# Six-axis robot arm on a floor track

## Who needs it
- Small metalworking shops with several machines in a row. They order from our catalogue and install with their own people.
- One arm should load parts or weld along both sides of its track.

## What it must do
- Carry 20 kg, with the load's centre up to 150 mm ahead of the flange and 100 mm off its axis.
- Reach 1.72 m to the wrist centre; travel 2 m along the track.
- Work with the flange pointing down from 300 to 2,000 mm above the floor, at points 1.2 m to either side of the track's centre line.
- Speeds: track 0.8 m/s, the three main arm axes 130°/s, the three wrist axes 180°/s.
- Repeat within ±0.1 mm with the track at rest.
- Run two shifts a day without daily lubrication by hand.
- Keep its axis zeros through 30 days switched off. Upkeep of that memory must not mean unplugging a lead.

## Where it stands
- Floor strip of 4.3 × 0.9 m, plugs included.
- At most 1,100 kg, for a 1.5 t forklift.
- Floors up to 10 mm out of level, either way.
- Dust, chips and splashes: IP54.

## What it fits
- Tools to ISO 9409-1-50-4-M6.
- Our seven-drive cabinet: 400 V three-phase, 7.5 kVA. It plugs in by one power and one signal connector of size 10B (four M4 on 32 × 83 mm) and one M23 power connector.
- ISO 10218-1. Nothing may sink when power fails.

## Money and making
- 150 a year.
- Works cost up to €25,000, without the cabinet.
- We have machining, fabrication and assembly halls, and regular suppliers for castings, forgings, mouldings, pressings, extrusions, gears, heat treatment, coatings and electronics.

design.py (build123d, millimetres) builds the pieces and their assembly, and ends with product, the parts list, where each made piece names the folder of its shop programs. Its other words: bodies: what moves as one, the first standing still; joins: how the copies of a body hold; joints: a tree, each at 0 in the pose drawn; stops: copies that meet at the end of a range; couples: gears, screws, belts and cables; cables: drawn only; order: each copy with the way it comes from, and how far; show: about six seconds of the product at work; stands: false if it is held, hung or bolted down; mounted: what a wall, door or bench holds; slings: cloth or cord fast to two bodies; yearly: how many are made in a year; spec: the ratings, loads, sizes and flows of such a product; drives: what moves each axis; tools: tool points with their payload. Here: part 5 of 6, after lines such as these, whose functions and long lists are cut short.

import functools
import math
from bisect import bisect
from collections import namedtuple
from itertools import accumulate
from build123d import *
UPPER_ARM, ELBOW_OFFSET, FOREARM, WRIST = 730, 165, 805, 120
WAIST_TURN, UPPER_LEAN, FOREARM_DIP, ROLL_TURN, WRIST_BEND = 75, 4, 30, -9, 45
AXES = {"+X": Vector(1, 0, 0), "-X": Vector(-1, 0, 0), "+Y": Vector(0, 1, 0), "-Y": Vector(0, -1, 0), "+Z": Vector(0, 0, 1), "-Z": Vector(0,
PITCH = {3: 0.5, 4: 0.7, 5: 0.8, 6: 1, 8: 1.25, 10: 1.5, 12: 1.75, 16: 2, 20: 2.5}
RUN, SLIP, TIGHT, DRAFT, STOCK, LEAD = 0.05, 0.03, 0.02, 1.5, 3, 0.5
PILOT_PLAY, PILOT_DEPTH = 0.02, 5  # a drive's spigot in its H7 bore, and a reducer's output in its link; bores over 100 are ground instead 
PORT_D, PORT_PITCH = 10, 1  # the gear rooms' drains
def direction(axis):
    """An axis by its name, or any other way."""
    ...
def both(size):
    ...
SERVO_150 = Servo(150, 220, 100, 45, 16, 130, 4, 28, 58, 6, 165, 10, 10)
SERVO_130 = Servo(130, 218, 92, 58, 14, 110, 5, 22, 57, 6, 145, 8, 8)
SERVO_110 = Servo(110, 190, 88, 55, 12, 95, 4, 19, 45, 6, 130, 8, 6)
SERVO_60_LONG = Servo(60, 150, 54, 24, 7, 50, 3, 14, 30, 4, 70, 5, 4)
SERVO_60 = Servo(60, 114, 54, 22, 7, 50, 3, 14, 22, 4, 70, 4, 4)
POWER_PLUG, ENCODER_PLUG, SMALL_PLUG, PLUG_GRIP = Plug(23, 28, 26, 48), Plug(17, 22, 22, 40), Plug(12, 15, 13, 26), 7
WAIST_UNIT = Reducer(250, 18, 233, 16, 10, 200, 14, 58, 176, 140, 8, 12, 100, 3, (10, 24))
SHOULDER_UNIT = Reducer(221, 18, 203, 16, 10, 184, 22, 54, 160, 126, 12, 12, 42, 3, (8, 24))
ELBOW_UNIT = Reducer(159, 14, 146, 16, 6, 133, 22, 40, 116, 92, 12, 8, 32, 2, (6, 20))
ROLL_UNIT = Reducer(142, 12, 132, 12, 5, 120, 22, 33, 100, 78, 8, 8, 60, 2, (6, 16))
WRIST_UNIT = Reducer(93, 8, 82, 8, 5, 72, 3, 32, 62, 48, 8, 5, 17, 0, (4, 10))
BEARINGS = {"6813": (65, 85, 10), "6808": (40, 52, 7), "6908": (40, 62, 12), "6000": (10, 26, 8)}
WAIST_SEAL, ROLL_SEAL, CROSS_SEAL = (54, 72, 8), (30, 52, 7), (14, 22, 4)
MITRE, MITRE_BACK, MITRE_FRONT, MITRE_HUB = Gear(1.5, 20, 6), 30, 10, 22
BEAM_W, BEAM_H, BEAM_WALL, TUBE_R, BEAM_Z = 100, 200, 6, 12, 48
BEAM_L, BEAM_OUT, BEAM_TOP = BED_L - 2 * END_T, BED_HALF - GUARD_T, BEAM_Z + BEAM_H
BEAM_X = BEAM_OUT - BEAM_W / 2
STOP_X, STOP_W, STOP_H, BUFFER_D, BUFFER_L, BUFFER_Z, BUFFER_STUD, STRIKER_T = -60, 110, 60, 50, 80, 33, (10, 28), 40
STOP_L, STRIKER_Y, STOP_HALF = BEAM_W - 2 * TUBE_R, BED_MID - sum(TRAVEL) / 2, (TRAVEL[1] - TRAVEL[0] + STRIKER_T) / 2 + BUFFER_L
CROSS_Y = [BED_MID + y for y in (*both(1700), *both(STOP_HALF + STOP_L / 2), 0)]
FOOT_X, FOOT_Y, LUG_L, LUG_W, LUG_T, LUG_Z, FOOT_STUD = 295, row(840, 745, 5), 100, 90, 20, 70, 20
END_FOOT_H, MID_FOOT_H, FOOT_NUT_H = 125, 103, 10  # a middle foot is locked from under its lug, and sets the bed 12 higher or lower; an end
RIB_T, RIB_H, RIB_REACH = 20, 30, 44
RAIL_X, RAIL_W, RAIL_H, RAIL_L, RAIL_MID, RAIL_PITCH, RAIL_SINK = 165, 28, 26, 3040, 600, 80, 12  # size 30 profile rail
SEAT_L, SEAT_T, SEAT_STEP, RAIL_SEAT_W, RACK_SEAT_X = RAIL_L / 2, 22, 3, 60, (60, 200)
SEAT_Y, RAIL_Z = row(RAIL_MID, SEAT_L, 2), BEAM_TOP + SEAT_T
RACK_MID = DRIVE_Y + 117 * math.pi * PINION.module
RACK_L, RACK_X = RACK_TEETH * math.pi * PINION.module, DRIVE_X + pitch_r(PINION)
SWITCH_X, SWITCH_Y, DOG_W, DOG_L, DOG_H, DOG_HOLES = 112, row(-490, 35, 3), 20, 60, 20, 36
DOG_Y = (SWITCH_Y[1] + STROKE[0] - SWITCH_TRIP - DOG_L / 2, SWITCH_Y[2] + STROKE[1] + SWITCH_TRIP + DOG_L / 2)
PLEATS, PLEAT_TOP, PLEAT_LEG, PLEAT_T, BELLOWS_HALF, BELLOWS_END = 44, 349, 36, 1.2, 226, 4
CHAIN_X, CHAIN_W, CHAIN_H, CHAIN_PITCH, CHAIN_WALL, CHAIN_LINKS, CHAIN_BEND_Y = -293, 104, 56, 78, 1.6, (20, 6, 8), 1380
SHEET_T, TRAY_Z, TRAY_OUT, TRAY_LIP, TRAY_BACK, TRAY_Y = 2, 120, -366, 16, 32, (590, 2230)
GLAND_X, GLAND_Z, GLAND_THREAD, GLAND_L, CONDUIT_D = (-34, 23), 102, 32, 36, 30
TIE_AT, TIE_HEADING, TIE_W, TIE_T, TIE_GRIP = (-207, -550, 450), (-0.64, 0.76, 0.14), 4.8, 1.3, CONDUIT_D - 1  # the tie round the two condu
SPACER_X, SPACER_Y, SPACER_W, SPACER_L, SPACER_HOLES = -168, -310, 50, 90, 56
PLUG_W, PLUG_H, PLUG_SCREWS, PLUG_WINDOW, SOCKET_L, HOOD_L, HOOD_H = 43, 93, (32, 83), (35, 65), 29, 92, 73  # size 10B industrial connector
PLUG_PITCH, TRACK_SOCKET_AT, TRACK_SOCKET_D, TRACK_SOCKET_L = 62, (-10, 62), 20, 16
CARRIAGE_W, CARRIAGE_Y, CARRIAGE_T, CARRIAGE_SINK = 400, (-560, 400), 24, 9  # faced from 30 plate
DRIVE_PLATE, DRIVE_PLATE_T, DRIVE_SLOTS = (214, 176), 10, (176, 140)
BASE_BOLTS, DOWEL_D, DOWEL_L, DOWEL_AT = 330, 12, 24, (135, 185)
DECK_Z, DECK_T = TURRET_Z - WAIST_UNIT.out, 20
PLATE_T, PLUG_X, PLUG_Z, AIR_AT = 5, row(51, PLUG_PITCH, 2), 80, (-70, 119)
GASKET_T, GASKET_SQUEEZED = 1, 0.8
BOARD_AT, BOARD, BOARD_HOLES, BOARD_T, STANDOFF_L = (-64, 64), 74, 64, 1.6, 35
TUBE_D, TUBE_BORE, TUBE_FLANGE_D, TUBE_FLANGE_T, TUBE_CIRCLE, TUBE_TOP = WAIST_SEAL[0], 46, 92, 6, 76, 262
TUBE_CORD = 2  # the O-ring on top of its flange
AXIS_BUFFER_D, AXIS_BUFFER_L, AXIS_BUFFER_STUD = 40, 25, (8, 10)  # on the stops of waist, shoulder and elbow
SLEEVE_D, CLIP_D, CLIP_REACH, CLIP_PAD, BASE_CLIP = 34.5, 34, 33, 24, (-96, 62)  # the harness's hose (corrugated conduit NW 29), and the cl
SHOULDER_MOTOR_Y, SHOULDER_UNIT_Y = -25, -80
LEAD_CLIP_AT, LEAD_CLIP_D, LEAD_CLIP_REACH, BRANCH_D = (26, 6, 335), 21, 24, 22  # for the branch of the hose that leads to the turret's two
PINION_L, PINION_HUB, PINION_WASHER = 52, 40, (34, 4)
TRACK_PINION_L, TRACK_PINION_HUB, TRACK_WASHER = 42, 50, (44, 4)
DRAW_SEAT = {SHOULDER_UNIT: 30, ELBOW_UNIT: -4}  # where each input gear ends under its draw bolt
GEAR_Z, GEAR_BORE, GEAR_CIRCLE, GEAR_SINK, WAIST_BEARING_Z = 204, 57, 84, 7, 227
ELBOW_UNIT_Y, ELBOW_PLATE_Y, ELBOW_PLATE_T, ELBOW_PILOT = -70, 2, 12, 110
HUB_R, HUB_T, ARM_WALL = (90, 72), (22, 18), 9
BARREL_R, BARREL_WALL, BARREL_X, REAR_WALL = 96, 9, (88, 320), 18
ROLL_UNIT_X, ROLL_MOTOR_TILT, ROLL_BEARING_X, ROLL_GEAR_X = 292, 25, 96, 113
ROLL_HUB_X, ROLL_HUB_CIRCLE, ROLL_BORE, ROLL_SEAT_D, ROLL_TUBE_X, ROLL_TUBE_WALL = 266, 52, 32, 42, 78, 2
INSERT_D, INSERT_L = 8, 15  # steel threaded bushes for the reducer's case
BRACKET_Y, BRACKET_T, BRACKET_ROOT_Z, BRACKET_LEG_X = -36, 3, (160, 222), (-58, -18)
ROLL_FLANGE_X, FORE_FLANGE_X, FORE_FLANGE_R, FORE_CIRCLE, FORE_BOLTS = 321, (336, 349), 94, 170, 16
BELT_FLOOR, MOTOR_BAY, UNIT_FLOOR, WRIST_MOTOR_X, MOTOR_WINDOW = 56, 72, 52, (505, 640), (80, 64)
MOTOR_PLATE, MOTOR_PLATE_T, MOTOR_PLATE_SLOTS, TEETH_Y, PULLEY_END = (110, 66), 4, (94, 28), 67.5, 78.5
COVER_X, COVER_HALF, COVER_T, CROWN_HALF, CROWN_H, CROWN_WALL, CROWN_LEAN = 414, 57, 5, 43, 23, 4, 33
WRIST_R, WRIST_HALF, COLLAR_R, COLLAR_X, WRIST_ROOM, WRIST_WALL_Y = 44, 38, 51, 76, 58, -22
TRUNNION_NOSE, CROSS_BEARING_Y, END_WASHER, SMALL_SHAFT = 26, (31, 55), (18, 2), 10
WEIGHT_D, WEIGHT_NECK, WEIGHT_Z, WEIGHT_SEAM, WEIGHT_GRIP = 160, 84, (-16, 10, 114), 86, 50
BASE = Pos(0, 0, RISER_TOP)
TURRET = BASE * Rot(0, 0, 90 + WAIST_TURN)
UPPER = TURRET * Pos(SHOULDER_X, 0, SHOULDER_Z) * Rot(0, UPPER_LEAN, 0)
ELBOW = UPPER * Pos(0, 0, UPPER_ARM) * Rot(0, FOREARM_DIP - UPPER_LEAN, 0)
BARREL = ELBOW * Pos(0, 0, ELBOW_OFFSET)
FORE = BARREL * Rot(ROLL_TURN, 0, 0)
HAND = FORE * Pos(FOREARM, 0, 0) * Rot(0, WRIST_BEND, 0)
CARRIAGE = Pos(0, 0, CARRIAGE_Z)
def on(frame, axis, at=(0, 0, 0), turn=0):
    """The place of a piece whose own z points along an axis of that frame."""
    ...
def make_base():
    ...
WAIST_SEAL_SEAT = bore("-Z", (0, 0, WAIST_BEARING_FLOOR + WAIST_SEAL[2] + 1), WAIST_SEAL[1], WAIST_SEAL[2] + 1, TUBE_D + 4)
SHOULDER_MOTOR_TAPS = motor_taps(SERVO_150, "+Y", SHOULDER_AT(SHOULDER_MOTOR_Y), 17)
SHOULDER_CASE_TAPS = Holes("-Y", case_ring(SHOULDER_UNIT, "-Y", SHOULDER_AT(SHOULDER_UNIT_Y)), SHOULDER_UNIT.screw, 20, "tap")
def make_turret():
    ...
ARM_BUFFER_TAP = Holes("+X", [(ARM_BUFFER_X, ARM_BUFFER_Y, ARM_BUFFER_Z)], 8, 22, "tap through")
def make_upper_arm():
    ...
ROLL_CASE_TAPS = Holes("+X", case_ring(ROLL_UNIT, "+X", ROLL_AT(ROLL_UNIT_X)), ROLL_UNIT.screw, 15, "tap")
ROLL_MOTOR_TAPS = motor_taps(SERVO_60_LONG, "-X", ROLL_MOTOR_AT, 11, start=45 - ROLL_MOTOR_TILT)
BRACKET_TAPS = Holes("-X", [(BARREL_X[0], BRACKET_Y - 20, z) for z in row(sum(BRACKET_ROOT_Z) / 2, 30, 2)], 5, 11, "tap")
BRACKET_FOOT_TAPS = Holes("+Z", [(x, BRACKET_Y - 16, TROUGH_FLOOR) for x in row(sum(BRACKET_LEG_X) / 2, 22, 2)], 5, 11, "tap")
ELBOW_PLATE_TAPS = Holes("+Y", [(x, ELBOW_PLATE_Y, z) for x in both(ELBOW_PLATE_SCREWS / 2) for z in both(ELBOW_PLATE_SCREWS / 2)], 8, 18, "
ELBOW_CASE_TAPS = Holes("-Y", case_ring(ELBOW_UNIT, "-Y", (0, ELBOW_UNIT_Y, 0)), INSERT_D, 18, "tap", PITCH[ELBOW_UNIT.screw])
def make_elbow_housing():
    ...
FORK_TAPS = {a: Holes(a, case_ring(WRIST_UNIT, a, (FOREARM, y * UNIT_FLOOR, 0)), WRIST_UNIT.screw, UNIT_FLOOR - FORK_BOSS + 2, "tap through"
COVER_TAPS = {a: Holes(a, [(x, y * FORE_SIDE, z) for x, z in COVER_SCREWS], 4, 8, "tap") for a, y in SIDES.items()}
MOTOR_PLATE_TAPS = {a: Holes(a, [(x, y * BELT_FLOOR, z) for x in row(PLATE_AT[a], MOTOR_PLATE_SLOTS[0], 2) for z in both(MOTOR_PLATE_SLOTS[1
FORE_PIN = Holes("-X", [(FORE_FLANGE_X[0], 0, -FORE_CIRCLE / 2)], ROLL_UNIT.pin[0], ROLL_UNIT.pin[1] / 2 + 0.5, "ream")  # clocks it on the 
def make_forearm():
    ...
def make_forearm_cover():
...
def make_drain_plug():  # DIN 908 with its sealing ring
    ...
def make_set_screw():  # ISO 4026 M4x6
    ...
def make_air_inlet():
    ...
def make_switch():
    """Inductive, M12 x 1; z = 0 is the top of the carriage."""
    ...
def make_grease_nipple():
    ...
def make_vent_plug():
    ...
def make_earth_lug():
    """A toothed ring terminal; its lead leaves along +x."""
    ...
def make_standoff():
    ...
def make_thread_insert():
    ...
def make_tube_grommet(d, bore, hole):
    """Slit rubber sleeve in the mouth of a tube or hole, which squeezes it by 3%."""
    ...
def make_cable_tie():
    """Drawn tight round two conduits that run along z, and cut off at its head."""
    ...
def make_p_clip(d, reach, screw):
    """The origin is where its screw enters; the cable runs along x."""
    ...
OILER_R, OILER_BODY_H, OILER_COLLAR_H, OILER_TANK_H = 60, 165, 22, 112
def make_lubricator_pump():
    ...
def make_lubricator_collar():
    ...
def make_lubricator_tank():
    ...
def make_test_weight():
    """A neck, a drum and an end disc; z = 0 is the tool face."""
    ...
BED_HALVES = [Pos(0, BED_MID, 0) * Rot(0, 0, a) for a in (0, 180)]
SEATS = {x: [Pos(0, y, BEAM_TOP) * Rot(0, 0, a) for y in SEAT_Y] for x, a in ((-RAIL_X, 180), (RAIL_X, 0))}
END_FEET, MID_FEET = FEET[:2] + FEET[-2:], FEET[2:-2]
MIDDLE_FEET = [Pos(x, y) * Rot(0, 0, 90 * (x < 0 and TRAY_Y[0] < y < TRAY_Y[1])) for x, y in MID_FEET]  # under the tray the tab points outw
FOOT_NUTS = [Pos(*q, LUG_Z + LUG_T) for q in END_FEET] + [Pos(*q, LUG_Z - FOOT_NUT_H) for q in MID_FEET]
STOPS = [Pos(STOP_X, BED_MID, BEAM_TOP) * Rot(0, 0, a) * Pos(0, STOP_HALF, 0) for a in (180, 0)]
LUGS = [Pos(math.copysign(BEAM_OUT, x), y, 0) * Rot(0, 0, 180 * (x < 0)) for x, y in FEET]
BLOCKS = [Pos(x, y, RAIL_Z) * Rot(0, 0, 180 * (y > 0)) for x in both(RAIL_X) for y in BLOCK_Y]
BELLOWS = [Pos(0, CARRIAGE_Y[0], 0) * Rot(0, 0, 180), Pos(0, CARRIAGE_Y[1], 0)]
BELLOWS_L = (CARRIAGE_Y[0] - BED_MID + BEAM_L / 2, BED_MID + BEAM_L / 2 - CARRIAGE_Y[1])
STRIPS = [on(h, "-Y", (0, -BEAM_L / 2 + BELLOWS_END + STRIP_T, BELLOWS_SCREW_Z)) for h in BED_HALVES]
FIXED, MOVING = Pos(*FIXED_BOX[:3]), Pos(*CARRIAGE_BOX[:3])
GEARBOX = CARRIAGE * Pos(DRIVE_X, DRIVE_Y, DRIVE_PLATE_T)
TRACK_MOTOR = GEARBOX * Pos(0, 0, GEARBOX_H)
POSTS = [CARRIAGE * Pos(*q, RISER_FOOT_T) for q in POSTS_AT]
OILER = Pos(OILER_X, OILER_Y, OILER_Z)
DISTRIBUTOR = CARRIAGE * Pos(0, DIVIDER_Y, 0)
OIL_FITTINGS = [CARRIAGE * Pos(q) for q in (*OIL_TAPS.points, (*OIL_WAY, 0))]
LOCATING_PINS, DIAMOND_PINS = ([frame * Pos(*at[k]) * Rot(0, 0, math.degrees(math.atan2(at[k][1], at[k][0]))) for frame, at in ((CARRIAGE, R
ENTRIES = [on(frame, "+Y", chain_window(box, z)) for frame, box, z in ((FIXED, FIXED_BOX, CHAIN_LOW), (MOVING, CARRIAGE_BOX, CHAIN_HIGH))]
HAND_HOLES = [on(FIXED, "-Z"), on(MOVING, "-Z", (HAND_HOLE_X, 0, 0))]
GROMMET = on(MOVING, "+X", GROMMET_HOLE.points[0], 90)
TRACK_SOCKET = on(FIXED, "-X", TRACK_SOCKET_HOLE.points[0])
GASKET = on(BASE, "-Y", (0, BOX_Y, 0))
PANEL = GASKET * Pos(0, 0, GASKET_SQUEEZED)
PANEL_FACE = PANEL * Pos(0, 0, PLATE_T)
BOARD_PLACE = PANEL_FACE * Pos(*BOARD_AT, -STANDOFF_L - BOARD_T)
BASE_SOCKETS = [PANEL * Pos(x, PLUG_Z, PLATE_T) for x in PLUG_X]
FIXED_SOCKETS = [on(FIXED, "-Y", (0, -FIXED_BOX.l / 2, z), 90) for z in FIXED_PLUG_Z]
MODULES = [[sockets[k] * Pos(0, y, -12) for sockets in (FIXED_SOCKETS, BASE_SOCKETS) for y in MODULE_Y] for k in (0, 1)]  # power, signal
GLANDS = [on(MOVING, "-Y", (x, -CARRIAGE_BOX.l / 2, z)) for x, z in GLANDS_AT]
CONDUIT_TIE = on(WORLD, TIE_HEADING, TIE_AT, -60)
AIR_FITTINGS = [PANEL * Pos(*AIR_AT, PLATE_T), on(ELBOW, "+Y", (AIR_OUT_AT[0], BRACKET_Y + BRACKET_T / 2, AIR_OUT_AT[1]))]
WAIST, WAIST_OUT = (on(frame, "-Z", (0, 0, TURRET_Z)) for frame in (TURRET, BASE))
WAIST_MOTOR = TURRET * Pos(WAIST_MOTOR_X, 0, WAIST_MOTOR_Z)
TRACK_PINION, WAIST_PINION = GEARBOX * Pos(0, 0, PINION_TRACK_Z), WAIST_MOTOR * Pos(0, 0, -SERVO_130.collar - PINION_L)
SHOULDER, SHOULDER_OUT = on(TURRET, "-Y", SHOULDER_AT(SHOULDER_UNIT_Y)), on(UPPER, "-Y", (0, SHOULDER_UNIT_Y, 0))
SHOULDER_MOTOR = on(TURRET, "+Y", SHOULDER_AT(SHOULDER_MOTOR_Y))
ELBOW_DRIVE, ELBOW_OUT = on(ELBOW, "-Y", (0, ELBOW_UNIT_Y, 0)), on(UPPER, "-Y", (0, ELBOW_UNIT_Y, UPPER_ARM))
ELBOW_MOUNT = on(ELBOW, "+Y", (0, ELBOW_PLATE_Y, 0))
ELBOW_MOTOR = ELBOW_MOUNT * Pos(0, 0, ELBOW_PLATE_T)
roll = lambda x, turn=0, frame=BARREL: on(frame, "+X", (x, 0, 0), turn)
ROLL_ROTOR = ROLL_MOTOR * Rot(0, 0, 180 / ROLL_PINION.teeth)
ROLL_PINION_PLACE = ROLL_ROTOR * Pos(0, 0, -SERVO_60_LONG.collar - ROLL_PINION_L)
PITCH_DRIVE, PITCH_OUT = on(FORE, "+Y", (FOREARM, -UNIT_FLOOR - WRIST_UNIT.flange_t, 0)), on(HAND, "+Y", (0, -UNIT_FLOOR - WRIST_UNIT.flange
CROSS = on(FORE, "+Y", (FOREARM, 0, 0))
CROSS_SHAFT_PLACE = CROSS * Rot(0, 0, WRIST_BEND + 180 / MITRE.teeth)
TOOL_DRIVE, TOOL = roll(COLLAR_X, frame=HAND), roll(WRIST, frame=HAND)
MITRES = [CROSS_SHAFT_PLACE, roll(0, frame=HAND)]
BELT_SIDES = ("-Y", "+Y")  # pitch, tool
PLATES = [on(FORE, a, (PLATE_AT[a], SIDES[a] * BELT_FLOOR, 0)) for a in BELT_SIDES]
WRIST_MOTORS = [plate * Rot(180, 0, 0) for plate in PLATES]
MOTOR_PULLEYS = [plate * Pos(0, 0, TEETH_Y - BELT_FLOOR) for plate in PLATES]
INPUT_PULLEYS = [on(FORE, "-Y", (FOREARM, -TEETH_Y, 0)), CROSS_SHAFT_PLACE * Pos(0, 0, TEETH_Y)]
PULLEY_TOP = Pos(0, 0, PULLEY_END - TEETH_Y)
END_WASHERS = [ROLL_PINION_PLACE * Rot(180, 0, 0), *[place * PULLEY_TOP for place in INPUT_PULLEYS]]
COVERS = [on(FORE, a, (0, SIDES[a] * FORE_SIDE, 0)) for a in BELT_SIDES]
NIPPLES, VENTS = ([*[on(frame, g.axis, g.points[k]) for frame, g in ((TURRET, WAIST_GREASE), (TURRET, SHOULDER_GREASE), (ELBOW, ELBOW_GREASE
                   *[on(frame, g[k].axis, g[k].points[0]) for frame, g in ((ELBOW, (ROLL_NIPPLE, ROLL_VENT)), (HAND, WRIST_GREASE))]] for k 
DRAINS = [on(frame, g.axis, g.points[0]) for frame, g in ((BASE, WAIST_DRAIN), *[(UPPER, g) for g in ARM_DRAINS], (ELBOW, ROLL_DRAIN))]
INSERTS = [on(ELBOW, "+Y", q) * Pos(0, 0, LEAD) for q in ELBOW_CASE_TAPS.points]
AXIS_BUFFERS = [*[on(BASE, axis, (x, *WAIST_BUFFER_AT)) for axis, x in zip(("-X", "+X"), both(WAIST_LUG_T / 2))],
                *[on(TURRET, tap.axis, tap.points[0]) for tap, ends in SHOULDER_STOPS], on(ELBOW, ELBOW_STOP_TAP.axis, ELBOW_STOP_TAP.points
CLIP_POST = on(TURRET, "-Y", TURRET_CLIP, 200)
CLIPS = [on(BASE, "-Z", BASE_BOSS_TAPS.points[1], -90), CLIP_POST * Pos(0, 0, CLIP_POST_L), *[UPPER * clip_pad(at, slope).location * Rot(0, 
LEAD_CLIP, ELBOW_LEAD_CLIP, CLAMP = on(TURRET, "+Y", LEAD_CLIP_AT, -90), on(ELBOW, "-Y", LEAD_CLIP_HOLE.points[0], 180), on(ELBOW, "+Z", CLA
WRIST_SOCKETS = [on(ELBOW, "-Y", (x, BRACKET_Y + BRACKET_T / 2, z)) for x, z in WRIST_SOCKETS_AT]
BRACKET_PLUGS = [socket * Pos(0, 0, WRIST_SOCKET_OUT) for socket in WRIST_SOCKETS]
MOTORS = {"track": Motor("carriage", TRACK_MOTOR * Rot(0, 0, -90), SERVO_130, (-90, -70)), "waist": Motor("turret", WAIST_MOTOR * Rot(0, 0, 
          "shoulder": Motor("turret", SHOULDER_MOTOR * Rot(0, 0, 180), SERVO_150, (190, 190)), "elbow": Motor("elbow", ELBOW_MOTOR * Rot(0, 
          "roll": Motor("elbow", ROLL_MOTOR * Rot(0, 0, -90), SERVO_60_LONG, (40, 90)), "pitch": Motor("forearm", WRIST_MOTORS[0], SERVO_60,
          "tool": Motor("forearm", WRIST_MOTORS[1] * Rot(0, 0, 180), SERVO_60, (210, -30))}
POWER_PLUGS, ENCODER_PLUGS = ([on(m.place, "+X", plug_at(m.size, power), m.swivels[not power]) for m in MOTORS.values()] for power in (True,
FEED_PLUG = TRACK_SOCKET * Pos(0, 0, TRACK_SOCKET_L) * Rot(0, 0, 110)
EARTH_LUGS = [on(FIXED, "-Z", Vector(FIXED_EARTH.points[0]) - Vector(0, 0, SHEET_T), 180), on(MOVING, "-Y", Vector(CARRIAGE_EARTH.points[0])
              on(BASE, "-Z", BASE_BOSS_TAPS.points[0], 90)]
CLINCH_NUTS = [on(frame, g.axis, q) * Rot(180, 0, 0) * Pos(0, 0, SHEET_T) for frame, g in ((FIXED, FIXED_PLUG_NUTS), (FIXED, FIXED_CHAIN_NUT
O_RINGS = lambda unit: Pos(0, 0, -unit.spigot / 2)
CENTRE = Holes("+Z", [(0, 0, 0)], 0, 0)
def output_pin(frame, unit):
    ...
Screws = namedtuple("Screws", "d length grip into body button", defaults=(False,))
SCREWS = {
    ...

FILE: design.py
    "Waist pinion screw": Screws(8, 20, PINION_WASHER[1] + 1, [(WAIST_MOTOR, end_tap(SERVO_130))], "waist rotor"),
    "Shoulder case screw": Screws(10, 35, SHOULDER_UNIT.flange_t, [(TURRET, SHOULDER_CASE_TAPS)], "turret"),
    "Shoulder motor screw": Screws(10, 30, SERVO_150.flange, [(TURRET, SHOULDER_MOTOR_TAPS)], "turret"),
    "Shoulder draw bolt": Screws(SERVO_150.end_screw, 45, DRAW_SEAT[SHOULDER_UNIT], [(SHOULDER, CENTRE)], "shoulder rotor"),
    "Shoulder output screw": Screws(12, 40, HUB_T[0], [(SHOULDER_OUT, output_taps(SHOULDER_UNIT))], "upper arm"),
    "Elbow output screw": Screws(8, 30, HUB_T[1], [(ELBOW_OUT, output_taps(ELBOW_UNIT))], "upper arm"),
    "Buffer screw": Screws(8, 20, 10, [(UPPER, ARM_BUFFER_TAP)], "upper arm"),
    "Elbow case screw": Screws(6, 30, ELBOW_UNIT.flange_t, [(ELBOW, ELBOW_CASE_TAPS)], "elbow"),
    "Elbow plate screw": Screws(8, 20, ELBOW_PLATE_LOW, [(ELBOW, ELBOW_PLATE_TAPS)], "elbow"),
    "Elbow motor screw": Screws(8, 20, SERVO_110.flange, [(ELBOW_MOUNT, ELBOW_MOTOR_TAPS)], "elbow"),
    "Elbow draw bolt": Screws(SERVO_110.end_screw, 50, DRAW_SEAT[ELBOW_UNIT], [(ELBOW_DRIVE, CENTRE)], "elbow rotor"),
    "Roll case screw": Screws(5, 25, ROLL_UNIT.flange_t, [(ELBOW, ROLL_CASE_TAPS)], "elbow"),
    "Roll motor screw": Screws(5, 16, SERVO_60_LONG.flange, [(ELBOW, ROLL_MOTOR_TAPS)], "elbow"),
    "Bracket screw": Screws(5, 12, BRACKET_T, [(ELBOW, BRACKET_TAPS), (ELBOW, BRACKET_FOOT_TAPS)], "elbow"),
    "Clamp screw": Screws(5, 12, 2, [(CLAMP, CENTRE), (ELBOW_LEAD_CLIP, CENTRE)], "elbow", True),
    "Drive tube screw": Screws(4, 16, 7, [(roll(ROLL_UNIT_X), ROLL_INPUT_TAPS)], "roll input"),
    "Roll pinion screw": Screws(4, 20, END_WASHER[1], [(END_WASHERS[0], CENTRE)], "roll rotor"),
    "Roll output screw": Screws(8, 25, ROLL_SPIGOT_Z - ROLL_OUT, [(roll(ROLL_UNIT_X, ROLL_TURN), output_taps(ROLL_UNIT))], "forearm"),
    "Forearm bolt": Screws(8, 25, FORE_FLANGE_X[1] - FORE_FLANGE_X[0], [(roll(ROLL_FLANGE_X, ROLL_TURN), FORE_TAPS)], "forearm"),
    "Fork screw": Screws(5, 20, WRIST_UNIT.flange_t, [(FORE, FORK_TAPS[a]) for a in BELT_SIDES], "forearm"),
    "Wrist motor screw": Screws(4, 12, SERVO_60.flange, [(plate, WRIST_MOTOR_TAPS) for plate in PLATES], "forearm"),
    "Motor plate screw": Screws(4, 12, MOTOR_PLATE_T, [(FORE, MOTOR_PLATE_TAPS[a]) for a in BELT_SIDES], "forearm"),

    "Cover screw": Screws(4, 12, GASKET_SQUEEZED + COVER_T - 0.5, [(FORE, COVER_TAPS[a]) for a in BELT_SIDES], "forearm"),
    "Pulley screw": Screws(4, 10, END_WASHER[1], [(place * PULLEY_TOP, CENTRE) for place in MOTOR_PULLEYS + INPUT_PULLEYS], None, True),
    "Pitch output screw": Screws(5, 12, WRIST_WALL_Y - PITCH_OUT_Y, [(PITCH_OUT, output_taps(WRIST_UNIT))], "wrist"),
    "Tool case screw": Screws(5, 20, WRIST_UNIT.flange_t, [(HAND, TOOL_CASE_TAPS)], "wrist"),
    "Tool flange screw": Screws(5, 16, -TOOL_OUT - TOOL_SINK, [(TOOL_DRIVE, output_taps(WRIST_UNIT))], "flange"),
    "Weight screw": Screws(6, 60, WEIGHT_GRIP, [(TOOL, TOOL_TAPS)], "flange"),
}


def screws(name):
    s = SCREWS[name]
    return [on(frame, g.axis, Vector(q) + direction(g.axis) * s.grip) * make_screw(s.d, s.length, s.button) for frame, g in s.into for q in g.points]


def copies(piece, places):
    return [place * piece for place in places]


if __name__ == "__main__":
    servo_130, rotor_130 = make_servo(SERVO_130), make_rotor(SERVO_130)
    assembly = Compound(children=[
        *copies(make_bed_beam(), [h * Pos(-BEAM_X, 0, BEAM_Z) for h in BED_HALVES]),  # Bed beam
        *copies(make_cross_member(), [Pos(0, y, BEAM_Z) for y in CROSS_Y]),  # Cross member
        *copies(make_end_plate(), [on(h, "-Y", (0, -BEAM_L / 2, 0)) for h in BED_HALVES]),  # End plate
        *copies(make_rail_seat(), SEATS[-RAIL_X]),  # Rail seat
        *copies(make_rack_seat(), SEATS[RAIL_X]),  # Rack seat
        *copies(make_stop_block(), STOPS),  # Stop block
        *copies(make_foot_lug(), [lug * Pos(0, 0, LUG_Z) for lug in LUGS]),  # Foot lug
        *copies(make_foot_rib(), [on(lug, "-Y", (0, RIB_T / 2, 0)) for lug in LUGS]),  # Foot rib
        *copies(make_levelling_foot(END_FOOT_H), [Pos(*q) for q in END_FEET]),  # End foot
        *copies(make_levelling_foot(MID_FOOT_H), MIDDLE_FEET),  # Middle foot
        *copies(make_nut(FOOT_STUD, 30, FOOT_NUT_H), FOOT_NUTS),  # Foot nut
        *copies(make_buffer(BUFFER_D, BUFFER_L, *BUFFER_STUD), [on(s, "-Y", q) for s in STOPS for q in STOP_TAPS.points]),  # Track buffer
        *copies(make_rail(), [Pos(x, RAIL_MID, RAIL_Z) for x in both(RAIL_X)]),  # Rail
        Pos(RACK_X, RACK_MID, RAIL_Z) * make_rack(),  # Rack-1
        *copies(make_switch_dog(), [Pos(SWITCH_X, y, RAIL_Z + SEAT_STEP) for y in DOG_Y]),  # Switch dog
        *copies(make_side_guard(), [h * Pos(-BEAM_OUT, 0, 0) for h in BED_HALVES]),  # Side guard
        make_chain_tray(),  # Chain tray-1
        FIXED * make_box_floor(),  # Box floor-1
        FIXED * make_fixed_box(),  # Fixed box-1
        FIXED * make_fixed_box_lid(),  # Fixed box lid-1
        *copies(make_clinch_nut(), CLINCH_NUTS),  # Clinch nut
        *copies(make_earth_lug(), EARTH_LUGS),  # Earth lug
        *copies(make_nut(6, 10, 5.2), [lug * Pos(0, 0, 1) for lug in EARTH_LUGS[:2]]),  # Earth nut
        *copies(make_panel_socket(), [FIXED_SOCKETS[0], BASE_SOCKETS[0]]),  # Panel socket
        *copies(make_panel_socket(), [FIXED_SOCKETS[1], BASE_SOCKETS[1]]),  # Signal socket
        *copies(make_module(), MODULES[0]),  # Power module
        *copies(make_module(), MODULES[1]),  # Signal module
        *copies(make_plug_hood(), [s[0] * Pos(0, 0, SOCKET_L) for s in (FIXED_SOCKETS, BASE_SOCKETS)]),  # Plug hood
        *copies(make_plug_hood(), [s[1] * Pos(0, 0, SOCKET_L) for s in (FIXED_SOCKETS, BASE_SOCKETS)]),  # Signal hood
        TRACK_SOCKET * make_track_socket(),  # Track socket-1
        TRACK_SOCKET * Pos(0, 0, -SHEET_T - 4) * make_nut(TRACK_SOCKET_D, 24, 4),  # Track socket nut-1
        *copies(make_motor_plug(POWER_PLUG), [*POWER_PLUGS[:4], FEED_PLUG]),  # Power plug
        *copies(make_motor_plug(ENCODER_PLUG), ENCODER_PLUGS[:4]),  # Encoder plug
        *copies(make_motor_plug(SMALL_PLUG), POWER_PLUGS[4:] + BRACKET_PLUGS[:2]),  # Small power plug
        *copies(make_motor_plug(SMALL_PLUG), ENCODER_PLUGS[4:] + BRACKET_PLUGS[2:]),  # Small encoder plug
        *copies(make_cable_entry(), ENTRIES),  # Cable entry
        *copies(make_box_gasket(), HAND_HOLES),  # Box gasket
        *copies(make_box_cover(), [hole * Pos(0, 0, GASKET_SQUEEZED) for hole in HAND_HOLES]),  # Box cover
        Pos(CHAIN_X, 0, 0) * make_drag_chain(),  # Drag chain-1
        BELLOWS[0] * make_bellows(BELLOWS_L[0]),  # Near bellows-1
        BELLOWS[1] * make_bellows(BELLOWS_L[1]),  # Far bellows-1
        *copies(make_clamping_strip(), STRIPS),  # Clamping strip
        *copies(make_guide_block(), BLOCKS),  # Guide block
        CARRIAGE * make_carriage_plate(),  # Carriage plate-1
        CARRIAGE * Pos(STOP_X, STRIKER_Y, -CARRIAGE_T) * make_striker(),  # Striker-1
        CARRIAGE * Pos(*OIL_WAY) * make_felt_gear(),  # Felt gear-1
        CARRIAGE * Pos(*OIL_WAY) * make_felt_axle(),  # Felt gear axle-1
        DISTRIBUTOR * make_oil_distributor(),  # Oil distributor-1
        *copies(make_oil_fitting(), OIL_FITTINGS),  # Oil fitting
        *copies(make_switch(), [CARRIAGE * Pos(SWITCH_X, y, 0) for y in SWITCH_Y]),  # Track switch
        *copies(make_nut(12, 18, 6), [CARRIAGE * Pos(SWITCH_X, y, 0) for y in SWITCH_Y]),  # Switch nut
        GEARBOX * Pos(0, 0, -DRIVE_PLATE_T) * make_gearbox_plate(),  # Gearbox plate-1
        GEARBOX * make_gearbox_case(),  # Track gearbox case-1
        GEARBOX * make_gearbox_output(),  # Track gearbox output-1
        GEARBOX * make_gearbox_input(),  # Track gearbox input-1
        MOTORS["track"].place * servo_130,  # Track motor-1
        TRACK_MOTOR * rotor_130,  # Track rotor-1
        TRACK_PINION * make_track_pinion(),  # Track pinion-1
        TRACK_PINION * Pos(0, 0, -TRACK_WASHER[1]) * make_track_washer(),  # Track washer-1
        WAIST_PINION * make_pinion(),  # Pinion-1
        WAIST_PINION * Pos(0, 0, -PINION_WASHER[1]) * make_pinion_washer(),  # Pinion washer-1
        CARRIAGE * Pos(SPACER_X, SPACER_Y, 0) * make_chain_spacer(),  # Chain spacer-1
        MOVING * make_chain_arm(),  # Chain arm-1
        MOVING * make_carriage_box(),  # Carriage box-1
        MOVING * make_carriage_box_lid(),  # Carriage box lid-1
        *copies(make_gland(), GLANDS[:2]),  # Conduit gland
        GLANDS[2] * make_blanking_plug(),  # Blanking plug-1
        CONDUIT_TIE * make_cable_tie(),  # Cable tie-1
        *copies(make_nut(GLAND_THREAD, 40, 7), [g * Pos(0, 0, -SHEET_T - 7) for g in GLANDS]),  # Gland nut
        GROMMET * make_grommet(),  # Grommet-1
        CARRIAGE * make_riser_foot(),  # Riser foot-1
        *copies(make_riser_post(), POSTS[:1] + POSTS[2:]),  # Riser post
        POSTS[1] * make_lubricator_post(),  # Lubricator post-1
        BASE * make_riser_top(),  # Riser top-1
        *copies(make_locating_pin(DOWEL_D, DOWEL_L, diamond=False), LOCATING_PINS),  # Dowel
        *copies(make_locating_pin(DOWEL_D, DOWEL_L), DIAMOND_PINS),  # Diamond pin
        OILER * make_lubricator_pump(),  # Lubricator pump-1
        OILER * Pos(0, 0, OILER_BODY_H) * make_lubricator_collar(),  # Lubricator collar-1
        OILER * Pos(0, 0, OILER_BODY_H + OILER_COLLAR_H) * make_lubricator_tank(),  # Lubricator tank-1
        BASE * make_base(),  # Base-1
        BASE * Pos(0, 0, DECK_Z - DECK_T) * make_waist_cable_tube(),  # Waist cable tube-1
        BASE * Pos(0, 0, DECK_Z - DECK_T + 0.4 * TUBE_CORD) * make_o_ring(),  # Tube O-ring-1
        *copies(make_tube_grommet(TUBE_D, TUBE_BORE, 40), [BASE * Pos(0, 0, TUBE_TOP), on(BASE, "-Z", (0, 0, DECK_Z - DECK_T - TUBE_FLANGE_T))]),  # Harness grommet
        *copies(make_p_clip(CLIP_D, CLIP_REACH, 6), CLIPS),  # Harness clip
        CLIP_POST * make_clip_post(),  # Clip post-1
        LEAD_CLIP * make_p_clip(LEAD_CLIP_D, LEAD_CLIP_REACH, 5),  # Lead clip-1
        GASKET * make_plate_gasket(),  # Plate gasket-1
        PANEL * make_connector_plate(),  # Connector plate-1
        *copies(make_standoff(), [on(PANEL, "-Z", q) for q in STANDOFF_HOLES.points]),  # Standoff
        PANEL_FACE * make_battery_gasket(),  # Battery gasket-1
        PANEL_FACE * Pos(0, 0, GASKET_SQUEEZED) * make_battery_cover(),  # Battery cover-1
        BOARD_PLACE * make_battery_board(),  # Battery board-1
        *copies(make_air_inlet(), AIR_FITTINGS),  # Air fitting
        *copies(make_nut(AIR_D, 22, 6), [f * Pos(0, 0, -t - 6) for f, t in zip(AIR_FITTINGS, (PLATE_T, BRACKET_T))]),  # Air fitting nut
        WAIST * make_reducer_case(WAIST_UNIT),  # Waist reducer case-1
        WAIST_OUT * make_reducer_output(WAIST_UNIT),  # Waist reducer output-1
        WAIST * make_hollow_input(WAIST_UNIT, WAIST_INPUT_TAPS, GEAR_BORE),  # Waist reducer input-1
        WAIST * O_RINGS(WAIST_UNIT) * make_o_ring(WAIST_UNIT),  # Waist O-ring-1
        TURRET * make_waist_stop(),  # Waist stop-1
        *copies(make_buffer(AXIS_BUFFER_D, AXIS_BUFFER_L, *AXIS_BUFFER_STUD), AXIS_BUFFERS),  # Axis buffer
        output_pin(WAIST_OUT, WAIST_UNIT),  # Waist dowel-1
        output_pin(SHOULDER_OUT, SHOULDER_UNIT),  # Shoulder dowel-1
        output_pin(ELBOW_OUT, ELBOW_UNIT),  # Elbow dowel-1
        output_pin(roll(ROLL_UNIT_X, ROLL_TURN), ROLL_UNIT),  # Roll dowel-1
        on(FORE, "+X", FORE_PIN.points[0], 90) * make_locating_pin(*ROLL_UNIT.pin),  # Forearm dowel-1
        output_pin(PITCH_OUT, WRIST_UNIT),  # Pitch dowel-1
        output_pin(TOOL_DRIVE, WRIST_UNIT),  # Tool dowel-1
        TURRET * Pos(0, 0, GEAR_Z) * make_centre_gear(),  # Centre gear-1
        TURRET * Pos(0, 0, WAIST_BEARING_Z) * make_bearing_ring("6813", False),  # Centre bearing inner-1
        TURRET * Pos(0, 0, WAIST_BEARING_Z) * make_bearing_ring("6813", True, PILOT_PLAY),  # Centre bearing outer-1
        on(TURRET, "-Z", WAIST_SEAL_SEAT.floor) * make_lip_seal(*WAIST_SEAL),  # Waist seal-1
        TURRET * make_turret(),  # Turret-1
        MOTORS["waist"].place * servo_130,  # Waist motor-1
        WAIST_MOTOR * rotor_130,  # Waist rotor-1
        SHOULDER * make_reducer_case(SHOULDER_UNIT),  # Shoulder reducer case-1
        SHOULDER_OUT * make_reducer_output(SHOULDER_UNIT),  # Shoulder reducer output-1
        SHOULDER * make_input_gear(SHOULDER_UNIT, SERVO_150, SHOULDER_MOTOR_Y - SHOULDER_UNIT_Y),  # Shoulder reducer input-1
        SHOULDER * O_RINGS(SHOULDER_UNIT) * make_o_ring(SHOULDER_UNIT),  # Shoulder O-ring-1
        MOTORS["shoulder"].place * make_servo(SERVO_150),  # Shoulder motor-1
        SHOULDER_MOTOR * make_rotor(SERVO_150),  # Shoulder rotor-1
        UPPER * make_upper_arm(),  # Upper arm-1
        on(UPPER, "+X", ARM_BUFFER_TAP.points[0]) * make_elbow_buffer(),  # Elbow buffer-1
        ELBOW * make_elbow_housing(),  # Elbow housing-1
        *copies(make_thread_insert(), INSERTS),  # Thread insert
        ELBOW_DRIVE * make_reducer_case(ELBOW_UNIT),  # Elbow reducer case-1
        ELBOW_OUT * make_reducer_output(ELBOW_UNIT),  # Elbow reducer output-1
        ELBOW_DRIVE * make_input_gear(ELBOW_UNIT, SERVO_110, ELBOW_PLATE_Y + ELBOW_PLATE_T - ELBOW_UNIT_Y),  # Elbow reducer input-1
        ELBOW_DRIVE * O_RINGS(ELBOW_UNIT) * make_o_ring(ELBOW_UNIT),  # Elbow O-ring-1
        ELBOW_MOUNT * make_elbow_motor_plate(),  # Elbow motor plate-1
        MOTORS["elbow"].place * make_servo(SERVO_110),  # Elbow motor-1
        ELBOW_MOTOR * make_rotor(SERVO_110),  # Elbow rotor-1
        ELBOW * make_cable_bracket(),  # Cable bracket-1
        CLAMP * make_p_clip(CLAMP_D, CLAMP_REACH, 5),  # Cable clamp-1
        ELBOW_LEAD_CLIP * make_p_clip(ELBOW_LEAD_CLIP_D, CLAMP_REACH, 5),  # Elbow lead clip-1
        *copies(make_lock_nut(), [on(clip, "-Z", (0, 0, -BRACKET_T)) for clip in (CLAMP, ELBOW_LEAD_CLIP)]),  # Clamp nut
        *copies(make_wrist_socket(), WRIST_SOCKETS[:2]),  # Wrist power socket
        *copies(make_wrist_socket(), WRIST_SOCKETS[2:]),  # Wrist encoder socket
        *copies(make_nut(SMALL_PLUG.thread, 15, 3), [socket * Pos(0, 0, BRACKET_T) for socket in WRIST_SOCKETS]),  # Wrist socket nut
        *copies(make_grease_nipple(), NIPPLES),  # Grease nipple
        *copies(make_vent_plug(), VENTS),  # Vent plug
        *copies(make_drain_plug(), DRAINS),  # Drain plug
        roll(ROLL_UNIT_X) * make_reducer_case(ROLL_UNIT),  # Roll reducer case-1
        roll(ROLL_UNIT_X, ROLL_TURN) * make_reducer_output(ROLL_UNIT),  # Roll reducer output-1
        roll(ROLL_UNIT_X) * make_hollow_input(ROLL_UNIT, ROLL_INPUT_TAPS, ROLL_BORE),  # Roll wave generator-1
        roll(ROLL_UNIT_X) * O_RINGS(ROLL_UNIT) * make_o_ring(ROLL_UNIT),  # Roll O-ring-1
        roll(ROLL_BEARING_X) * make_roll_drive_tube(),  # Roll drive tube-1
        roll(ROLL_GEAR_X, ROLL_MOTOR_TILT) * make_roll_gear(),  # Roll gear-1
        roll(ROLL_BEARING_X) * make_bearing_ring("6808", False),  # Roll bearing inner-1
        roll(ROLL_BEARING_X) * make_bearing_ring("6808", True, PILOT_PLAY),  # Roll bearing outer-1
        roll(BARREL_X[0] + LEAD) * make_lip_seal(*ROLL_SEAL),  # Roll seal-1
        MOTORS["roll"].place * make_servo(SERVO_60_LONG),  # Roll motor-1
        ROLL_ROTOR * make_rotor(SERVO_60_LONG),  # Roll rotor-1
        ROLL_PINION_PLACE * make_roll_pinion(),  # Roll pinion-1
        roll(ROLL_FLANGE_X, ROLL_TURN) * make_roll_flange(),  # Roll flange-1
        roll(ROLL_TUBE_X) * make_roll_cable_tube(),  # Roll cable tube-1
        on(BARREL, "-X", (ROLL_TUBE_X, 0, 0)) * make_tube_grommet(ROLL_SEAL[0], ROLL_SEAL[0] - 2 * ROLL_TUBE_WALL, 20),  # Roll grommet-1
        roll(ROLL_TUBE_X + ROLL_TUBE_L) * make_tube_grommet(ROLL_SEAL[0], ROLL_SEAL[0] - 2 * ROLL_TUBE_WALL, 15.5),  # Roll cable grip-1
        FORE * make_forearm(),  # Forearm-1
        *copies(make_cover_gasket(), COVERS),  # Cover gasket
        *copies(make_forearm_cover(), [c * Pos(0, 0, GASKET_SQUEEZED) for c in COVERS]),  # Forearm cover
        *copies(make_motor_plate(), PLATES),  # Motor plate
        *copies(make_servo(SERVO_60), [MOTORS[axis].place for axis in ("pitch", "tool")]),  # Wrist motor
        *copies(make_rotor(SERVO_60), WRIST_MOTORS),  # Wrist rotor
        *copies(make_motor_pulley(), MOTOR_PULLEYS),  # Motor pulley

        *copies(make_pulley_flange(), [place * PULLEY_TOP for place in MOTOR_PULLEYS]),  # Pulley flange
        *copies(make_input_pulley(), INPUT_PULLEYS),  # Input pulley
        *copies(make_end_washer(), END_WASHERS),  # End washer
        MOTOR_PULLEYS[0] * Pos(0, 0, 1) * make_belt(FOREARM - WRIST_MOTOR_X[0]),  # Pitch belt-1
        MOTOR_PULLEYS[1] * Pos(0, 0, 1) * make_belt(FOREARM - WRIST_MOTOR_X[1]),  # Tool belt-1
        PITCH_DRIVE * make_reducer_case(WRIST_UNIT),  # Pitch reducer case-1
        PITCH_OUT * make_reducer_output(WRIST_UNIT),  # Pitch reducer output-1
        PITCH_DRIVE * make_wave_generator(-WRIST_UNIT.spigot, PITCH_SHAFT_END, PITCH_SHAFT_TAP),  # Pitch wave generator-1
        CROSS * make_trunnion(),  # Trunnion-1
        CROSS * Pos(0, 0, TRUNNION_NOSE) * make_bearing_ring("6908", False),  # Support bearing inner-1
        CROSS * Pos(0, 0, TRUNNION_NOSE) * make_bearing_ring("6908", True),  # Support bearing outer-1
        *copies(make_bearing_ring("6000", False), [CROSS * Pos(0, 0, y) for y in CROSS_BEARING_Y]),  # Cross bearing inner
        *copies(make_bearing_ring("6000", True), [CROSS * Pos(0, 0, y) for y in CROSS_BEARING_Y]),  # Cross bearing outer
        CROSS * Pos(0, 0, CROSS_BEARING_Y[0] + CROSS_W) * make_bearing_spacer(),  # Bearing spacer-1
        on(CROSS, "-Z", (0, 0, CROSS_SEAL_Y + CROSS_SEAL[2])) * make_lip_seal(*CROSS_SEAL),  # Cross seal-1
        CROSS_SHAFT_PLACE * make_cross_shaft(),  # Cross shaft-1
        *copies(make_key(), [CROSS_SHAFT_PLACE * Pos(0, 0, z) for z in CROSS_KEYS]),  # Key
        *copies(make_mitre_gear(), MITRES),  # Mitre gear
        on(MITRES[1], "-X", MITRE_SET_SCREW.points[0]) * make_set_screw(),  # Set screw-1
        HAND * make_wrist_housing(),  # Wrist housing-1
        TOOL_DRIVE * make_reducer_case(WRIST_UNIT),  # Tool reducer case-1
        TOOL_DRIVE * make_reducer_output(WRIST_UNIT),  # Tool reducer output-1
        TOOL_DRIVE * make_wave_generator(MITRE_BACK + 1 - COLLAR_X, TOOL_SHAFT_END),  # Tool wave generator-1
        TOOL * make_tool_flange(),  # Tool flange-1
        TOOL * make_test_weight(),  # Test weight-1
        *screws("Rail screw"),  # Rail screw
        *screws("Rack screw"),  # Rack screw
        *screws("Dog screw"),  # Dog screw
        *screws("Guard screw"),  # Guard screw
        *screws("Tray screw"),  # Tray screw
        *screws("Floor screw"),  # Floor screw
        *screws("Fixed socket screw"),  # Fixed socket screw
        *screws("Fixed chain screw"),  # Fixed chain screw
        *screws("Fixed cover screw"),  # Fixed cover screw
        *screws("End plate screw"),  # End plate screw
        *screws("Block screw"),  # Block screw
        *screws("Striker screw"),  # Striker screw
        *screws("Bellows screw"),  # Bellows screw
        *screws("Gearbox plate screw"),  # Gearbox plate screw
        *screws("Gearbox screw"),  # Gearbox screw
        *screws("Track motor screw"),  # Track motor screw
        *screws("Track pinion screw"),  # Track pinion screw
        *screws("Spacer screw"),  # Spacer screw
        *screws("Moving chain screw"),  # Moving chain screw
        *screws("Carriage cover screw"),  # Carriage cover screw
        *screws("Distributor screw"),  # Distributor screw
        *screws("Riser bolt"),  # Riser bolt
        *screws("Lubricator screw"),  # Lubricator screw
        *screws("Base bolt"),  # Base bolt
        *screws("Plate screw"),  # Plate screw
        *screws("Base socket screw"),  # Base socket screw
        *screws("Standoff screw"),  # Standoff screw
        *screws("Board screw"),  # Board screw
        *screws("Waist output screw"),  # Waist output screw
        *screws("Cable tube screw"),  # Cable tube screw
        *screws("Earth screw"),  # Earth screw
        *screws("Earth stud"),  # Earth stud
        *screws("Clip screw"),  # Clip screw
        *screws("Post screw"),  # Post screw
        *screws("Lead clip screw"),  # Lead clip screw
        *screws("Waist case screw"),  # Waist case screw
        *screws("Waist stop screw"),  # Waist stop screw
        *screws("Centre gear screw"),  # Centre gear screw
        *screws("Waist motor screw"),  # Waist motor screw
        *screws("Waist pinion screw"),  # Waist pinion screw
        *screws("Shoulder case screw"),  # Shoulder case screw
        *screws("Shoulder motor screw"),  # Shoulder motor screw
        *screws("Shoulder draw bolt"),  # Shoulder draw bolt
        *screws("Shoulder output screw"),  # Shoulder output screw
        *screws("Elbow output screw"),  # Elbow output screw
        *screws("Buffer screw"),  # Buffer screw
        *screws("Elbow case screw"),  # Elbow case screw
        *screws("Elbow plate screw"),  # Elbow plate screw
        *screws("Elbow motor screw"),  # Elbow motor screw
        *screws("Elbow draw bolt"),  # Elbow draw bolt
        *screws("Roll case screw"),  # Roll case screw
        *screws("Roll motor screw"),  # Roll motor screw
        *screws("Bracket screw"),  # Bracket screw
        *screws("Clamp screw"),  # Clamp screw
        *screws("Drive tube screw"),  # Drive tube screw
        *screws("Roll pinion screw"),  # Roll pinion screw
        *screws("Roll output screw"),  # Roll output screw
        *screws("Forearm bolt"),  # Forearm bolt
        *screws("Fork screw"),  # Fork screw
        *screws("Wrist motor screw"),  # Wrist motor screw
        *screws("Motor plate screw"),  # Motor plate screw
        *screws("Cover screw"),  # Cover screw
        *screws("Pulley screw"),  # Pulley screw
        *screws("Pitch output screw"),  # Pitch output screw
        *screws("Tool case screw"),  # Tool case screw
        *screws("Tool flange screw"),  # Tool flange screw
        *screws("Weight screw"),  # Weight screw
    ])


# ================================================================ the product
def point(frame, at=(0, 0, 0)):
    return list((frame * Pos(at)).position)


def way(frame, along="+Z"):
    return list(((frame * Pos(AXES.get(along, along))).position - frame.position).normalized())


def named(name, *numbers):
    """Copies by number; one number n stands for all from 1 to n."""
    return [f"{name}-{k}" for k in (numbers if len(numbers) > 1 else range(1, numbers[0] + 1))]


def screw_sets(name):
    counts = [0, *accumulate(len(g.points) for frame, g in SCREWS[name].into)]
    return [[f"{name}-{k + 1}" for k in range(a, b)] for a, b in zip(counts, counts[1:])]


def made(name, material, finish, **more):
    return {name: {"folder": name.lower().replace(" ", "_"), "material": material, "finish": finish, **more}}


def bought(name, article, material, finish, grams=None, threads=(), **more):
    return {name: {"bought": article, "material": material, "finish": finish, **({"grams": grams} if grams else {}), **({"threads": list(threads)} if threads else {}), **more}}


def female(*groups):
    return [{"male": False, "d": g.d, "pitch": g.pitch or PITCH[g.d], "from": list(q), "to": list(Vector(q) - direction(g.axis) * g.depth)} for g in groups for q in g.points]


def thread(male, d, pitch, z0, z1):
    return [{"male": male, "d": d, "pitch": pitch, "from": [0, 0, z0], "to": [0, 0, z1]}]


def servo(joint, size, article, grams):
    sockets = [{"male": True, "d": plug_of(size, power).thread, "pitch": 1, "from": list(at - Vector(PLUG_GRIP, 0, 0)), "to": list(at)} for power in (True, False) for at in [plug_at(size, power)]]
    return {**bought(f"{joint} motor", article, "aluminium", BLACK, round(0.8 * grams), sockets),
            **bought(f"{joint} rotor", article, "steel", "steel", round(0.2 * grams), female(end_tap(size)))}


def reducer(joint, unit, article, grams, inner="reducer input", taps=(), finish="steel"):
    return {**bought(f"{joint} reducer case", article, "steel", finish, round(0.32 * grams)),
            **bought(f"{joint} reducer output", article, "steel", finish, round(0.6 * grams), female(output_taps(unit))),
            **bought(f"{joint} {inner}", article, "steel", "steel", None, female(*taps)),
            **(bought(f"{joint} O-ring", f"O-ring {2 * o_ring_r(unit) - unit.cord:.0f} x {unit.cord}", "rubber NBR", "black rubber") if unit.cord else {})}


def bearing(name, size):
    article = "BEARING 6000" if size == "6000" else "ball bearing {} 2RS, {} x {} x {}".format(size, *BEARINGS[size])
    return {**bought(f"{name} inner", article, "steel", "steel"), **bought(f"{name} outer", article, "steel", "steel")}


CREAM, ORANGE, BLACK, DARK = "#dedac6 paint", "#e8820e paint", "#141416 paint", "blackened steel"
# The iron is grade 500-7. Elbow housing, forearm and wrist housing go out for T6 between casting and milling, as the shop cannot age A356
STEEL, SHEET, IRON, CAST_ALU, ALU, GEAR_STEEL, TOUGH = "mild steel S235", "steel DC01", "ductile iron", "aluminium A356", "aluminium 6061-T6", "case-hardening steel 16MnCr5", "alloy steel 42CrMo4"
FELT = "felt oiling pinion, module 2, 18 teeth, on its M10 axle"
MOTOR = "AC servo motor, {} flange, 400 V {}, {} N m at {} rpm, 3000 rpm at most, with shaft seal, {} N m 24 V spring brake and 17-bit multi-turn encoder"
PIECES = [
    *[made(n, STEEL, CREAM) for n in ("Bed beam", "Cross member", "End plate", "Rail seat", "Rack seat", "Stop block", "Foot lug", "Foot rib", "Side guard", "Box floor", "Chain spacer", "Chain arm")],
    *[made(n, SHEET, CREAM) for n in ("Chain tray", "Fixed box", "Fixed box lid", "Carriage box", "Carriage box lid", "Box cover", "Cable bracket")],
    *[made(n, STEEL, ORANGE) for n in ("Riser foot", "Riser post", "Lubricator post", "Riser top")],
    *[made(n, STEEL, "zinc steel") for n in ("Clamping strip", "Gearbox plate", "Motor plate", "Switch dog", "Striker", "Pinion washer", "Track washer", "End washer", "Pulley flange", "Clip post")],
    made("Carriage plate", STEEL, "#85878c paint", threads=female(SWITCH_TAPS)), made("Connector plate", STEEL, "#9a9c8c paint"), made("Battery cover", SHEET, "#9a9c8c paint"), made("Elbow motor plate", STEEL, DARK),
    *[made(n, IRON, CREAM) for n in ("Base", "Turret", "Upper arm")],
    *[made(n, CAST_ALU, CREAM) for n in ("Elbow housing", "Forearm", "Forearm cover", "Wrist housing")],
    *[made(n, GEAR_STEEL, "steel") for n in ("Pinion", "Track pinion", "Centre gear", "Roll gear", "Roll pinion")],
    *[made(n, "steel C45", "steel") for n in ("Rack", "Waist cable tube", "Roll drive tube", "Trunnion", "Cross shaft", "Bearing spacer")],
    made("Roll cable tube", "stainless steel 304", "stainless steel"), made("Roll flange", ALU, CREAM), made("Tool flange", TOUGH, DARK), made("Waist stop", TOUGH, DARK),
    *[made(n, ALU, "anodised aluminium") for n in ("Motor pulley", "Input pulley")],
    *[made(n, "rubber NBR", "black rubber") for n in ("Cover gasket", "Plate gasket", "Box gasket", "Battery gasket")],
    bought("Test weight", "test weight 16 kg for an ISO 9409-1-50 flange", "steel", DARK, prop=True),
    made("Battery board", "FR4", "green"),
    *[servo(joint, SERVO_130, MOTOR.format(130, "2.6 kW", 10, 2500, 16), 12000) for joint in ("Track", "Waist")],
    servo("Shoulder", SERVO_150, MOTOR.format(150, "3 kW", 14.3, 2000, 24), 16500),
    servo("Elbow", SERVO_110, MOTOR.format(110, "1.5 kW", 5, 3000, 10), 7500),
    servo("Roll", SERVO_60_LONG, MOTOR.format(60, "600 W", 1.9, 3000, 2), 2100),
    servo("Wrist", SERVO_60, MOTOR.format(60, "400 W", 1.27, 3000, 1.5) + "; shaft 22 long", 1600),
    # The flanges of motors, motor plate and reducer outputs are sealed with liquid gasket, which is not drawn.
    reducer("Waist", WAIST_UNIT, "hollow cycloidal reducer, size 100C, 36.75:1, 980 N m, with main bearings and seals", 19500, taps=[WAIST_INPUT_TAPS]),
    reducer("Shoulder", SHOULDER_UNIT, "cycloidal reducer, size 125N, 121:1, 1225 N m, with input gear, main bearings and seals", 13900),
    reducer("Elbow", ELBOW_UNIT, "cycloidal reducer, size 42, 121:1, 412 N m, with input gear, main bearings and seals", 6300),
    reducer("Roll", ROLL_UNIT, "hollow strain wave reducer, size 32, 50:1, 99 N m, with crossed roller bearing and seals", 4300, "wave generator", [ROLL_INPUT_TAPS]),
    reducer("Pitch", WRIST_UNIT, "strain wave reducer, size 20, 100:1, 64 N m, short input shaft, with crossed roller bearing and seals", 1000, "wave generator", [PITCH_SHAFT_TAP]),
    reducer("Tool", WRIST_UNIT, "strain wave reducer, size 20, 100:1, 64 N m, long input shaft, with crossed roller bearing and seals", 1050, "wave generator", finish=DARK),
    *[bought(f"Track gearbox {n}", "planetary gearbox with round flange and 32 shaft, 10:1, 100 N m, 160 N m peak, 7 kN radial", m, f, g, t) for n, m, f, g, t in (
        ("case", "aluminium", "#a9aaa6 paint", 5200, female(GEARBOX_MOTOR_TAPS)), ("output", "steel", "steel", None, female(GEARBOX_END_TAP)), ("input", "steel", "steel", None, ()))],
    bearing("Centre bearing", "6813"), bearing("Roll bearing", "6808"), bearing("Support bearing", "6908"), bearing("Cross bearing", "6000"),  # all are sealed on both sides
    bought("Waist seal", "radial lip seal {} x {} x {}".format(*WAIST_SEAL), "rubber NBR", "black rubber"),
    bought("Roll seal", "radial lip seal {} x {} x {}".format(*ROLL_SEAL), "rubber NBR", "black rubber"),
    bought("Cross seal", "radial lip seal {} x {} x {}".format(*CROSS_SEAL), "rubber NBR", "black rubber"),
    {"Tube O-ring": {"bought": f"ORING {TUBE_D}x{TUBE_CORD}", "material": "rubber NBR"}},
    bought("Mitre gear", "hardened mitre gear, module 1.5, 20 teeth, bore 10", "steel", "steel", threads=female(MITRE_SET_SCREW)),
    bought("Pitch belt", "timing belt HTD 735-5M-9", "rubber", "black rubber"), bought("Tool belt", "timing belt HTD 465-5M-9", "rubber", "black rubber"),
    bought("Key", "parallel key DIN 6885 A 3 x 3 x 10", "steel", "steel"), {"Set screw": {"bought": "ISO4026 M4x6"}},
    bought("Felt gear", FELT, "felt", "#c8b48a felt"), bought("Felt gear axle", FELT, "steel", "zinc steel", threads=thread(True, 10, 1.5, -CARRIAGE_T, 0) + thread(False, 6, 1, 0, -8)),
    bought("Oil distributor", "piston distributor for oil, five metered outlets for 4 mm line", "aluminium", "aluminium", 160),
    bought("Oil fitting", "push-in fitting M6 for 4 mm oil line, with sealing ring", "brass", "nickel", threads=thread(True, 6, 1, 0, -5.5)),
    bought("Rail", "profile rail, size 30, 3040 long", "steel", "steel", 13600),
    bought("Guide block", "ball guide block for a size 30 profile rail, with top oil port and sealing adapter", "steel", "steel", 880, female(BLOCK_TAPS)),
    *[bought(n, f"bolt-down swivel levelling foot 92, M20 with hexagon, {h} high", "steel", DARK, 850, thread(True, FOOT_STUD, 2.5, h, FOOT_HEXAGON[1])) for n, h in (("End foot", END_FOOT_H), ("Middle foot", MID_FOOT_H))],
    {"Foot nut": {"bought": "ISO4035 M20"}, "Switch nut": {"bought": "ISO4035 M12x1"}, "Clamp nut": {"bought": "ISO7040 M5"}, "Earth nut": {"bought": "ISO4032 M6"}, "Clinch nut": {"bought": "CLINCH M4"}},
    *[bought(n, f"{kind} locating pin {DOWEL_D} x {DOWEL_L}, hardened, shank m6 with vent flat, head g6", "steel", "steel") for n, kind in (("Dowel", "round"), ("Diamond pin", "diamond"))],
    *[bought(f"{n} dowel", "diamond locating pin {} x {}, hardened, shank p6 with vent flat, head f7".format(*unit.pin), "steel", "steel") for n, unit in (
        ("Waist", WAIST_UNIT), ("Shoulder", SHOULDER_UNIT), ("Elbow", ELBOW_UNIT), ("Roll", ROLL_UNIT), ("Forearm", ROLL_UNIT), ("Pitch", WRIST_UNIT), ("Tool", WRIST_UNIT))],
    bought("Axis buffer", "polyurethane buffer 40 x 25 on a steel plate with M8 stud", "TPU", "#e0c050 plastic", threads=thread(True, 8, 1.25, 0, -AXIS_BUFFER_STUD[1])),
    bought("Track buffer", "cellular polyurethane buffer 50 x 80 on a steel plate with M10 stud, gives 40 at 87 J", "TPU", "black rubber", threads=thread(True, 10, 1.5, 0, -BUFFER_STUD[1])),
    bought("Elbow buffer", "polyurethane block buffer 44 x 42 x 40", "TPU", "#e0c050 plastic"),
    bought("Drag chain", f"drag chain 56 x 104, pitch 78, radius 150, {sum(CHAIN_LINKS)} links, with end brackets", "PA6", "#232327 plastic", 5200, flexible=True),  # stiff links on pivots
    *[bought(n, f"pleated way cover 452 wide, {PLEATS} folds, with end frames, fitted at {length:.0f}", "fabric", "#3c3c44 fabric", 2600) for n, length in zip(("Near bellows", "Far bellows"), BELLOWS_L)],
    *[bought(n, f"industrial connector size 10B, {part}, coded frame with earth contact for three modules, {poles}", material, finish, grams) for names, poles in (
        (("Panel socket", "Power module", "Plug hood"), "400 V, 6 poles of 40 A, 8 of 16 A and 8 of 10 A"), (("Signal socket", "Signal module", "Signal hood"), "50 V, 75 poles of 4 A"))
      for n, (part, material, finish, grams) in zip(names, (("bulkhead housing with levers and gasket", "aluminium", "#8e959e paint", 200), ("bulkhead housing with levers and gasket", "PC", "grey plastic", 20),
                                                            ("hood with conduit gland", "aluminium", "#b9bdc6 paint", 320)))],
    bought("Track socket", "bulkhead socket M23, 630 V 30 A, three phases, earth and four signal poles", "brass", "nickel", 90, thread(True, TRACK_SOCKET_D, 1.5, 0, -12) + thread(True, POWER_PLUG.thread, 1, TRACK_SOCKET_L - PLUG_GRIP, TRACK_SOCKET_L)),
    bought("Track socket nut", "lock nut M20 x 1.5", "brass", "nickel", threads=thread(False, TRACK_SOCKET_D, 1.5, 0, 4)),
    *[bought(n, f"keyed right-angle plug M{plug.thread}, {poles}", "zinc", finish, grams, thread(False, plug.thread, 1, -PLUG_GRIP, 0)) for n, plug, poles, finish, grams in (
        ("Power plug", POWER_PLUG, "630 V 30 A, three phases, earth and four signal poles", "nickel", 130), ("Encoder plug", ENCODER_PLUG, "screened, 8 poles", "nickel", 70),
        ("Small power plug", SMALL_PLUG, "630 V 8 A, three phases, earth and brake", DARK, 25), ("Small encoder plug", SMALL_PLUG, "screened, 8 poles", DARK, 25))],
    *[bought(f"Wrist {n} socket", f"keyed straight panel socket M12, {poles}", "brass", "nickel", 20, thread(True, SMALL_PLUG.thread, 1, 0, WRIST_SOCKET_OUT))
      for n, poles in (("power", "630 V 8 A, three phases, earth and brake"), ("encoder", "screened, 8 poles"))],
    bought("Wrist socket nut", "lock nut M12 x 1", "brass", "nickel", threads=thread(False, SMALL_PLUG.thread, 1, 0, 3)),
    bought("Cable entry", "split cable entry with strain relief for a 70 x 34 window, IP54", "rubber", "black rubber"),
    bought("Conduit gland", "conduit gland M32 x 1.5 with sealing ring, IP66", "PA6", "#2a2c33 plastic", threads=thread(True, GLAND_THREAD, 1.5, 0, -12)),
    bought("Blanking plug", "blanking plug M32 x 1.5 with sealing ring", "PA6", "black plastic", threads=thread(True, GLAND_THREAD, 1.5, 0, -12)),
    bought("Cable tie", f"cable tie 250 x {TIE_W}", "PA6", "black plastic"),
    bought("Gland nut", "lock nut M32 x 1.5", "PA6", "black plastic", threads=thread(False, GLAND_THREAD, 1.5, 0, 7)),
    bought("Grommet", "sealing grommet 28 x 2 for seven leads, IP54", "rubber", "black rubber"),
    bought("Air fitting", "bulkhead push-in fitting M16 x 1.5 for 10 mm air line", "brass", DARK, threads=thread(True, AIR_D, 1.5, 0, -14)),
    bought("Air fitting nut", "lock nut M16 x 1.5", "brass", "nickel", threads=thread(False, AIR_D, 1.5, 0, 6)),
    bought("Track switch", "inductive proximity switch M12 x 1, 24 V, 4 mm", "brass", "nickel", 40, thread(True, 12, 1, 18, -44)),
    bought("Grease nipple", "grease nipple DIN 71412 M6", "steel", "zinc steel", threads=thread(True, 6, 1, 0, -5.5)),
    bought("Vent plug", "pressure relief plug M6, 0.1 bar", "brass", "brass", threads=thread(True, 6, 1, 0, -5.5)),
    bought("Drain plug", "screw plug DIN 908 M10 x 1 with sealing ring", "steel", "zinc steel", threads=thread(True, PORT_D, PORT_PITCH, 0, -7)),
    bought("Earth lug", "toothed ring terminal M6 for 6 mm2", "copper", "tin"),
    {"Standoff": {"bought": f"STANDOFF M4x{STANDOFF_L}"}},
    bought("Thread insert", f"thin-walled self-locking threaded bush, M6 in M{INSERT_D} x 1, {INSERT_L} long", "stainless steel", "stainless steel", threads=thread(True, INSERT_D, 1, 0, INSERT_L) + thread(False, ELBOW_UNIT.screw, 1, 0, INSERT_L)),
    *[bought(n, f"slit cable grommet {size}", "rubber", "black rubber") for n, size in (("Harness grommet", "46 x 40"), ("Roll grommet", "26 x 20"), ("Roll cable grip", "26 x 15.5"))],
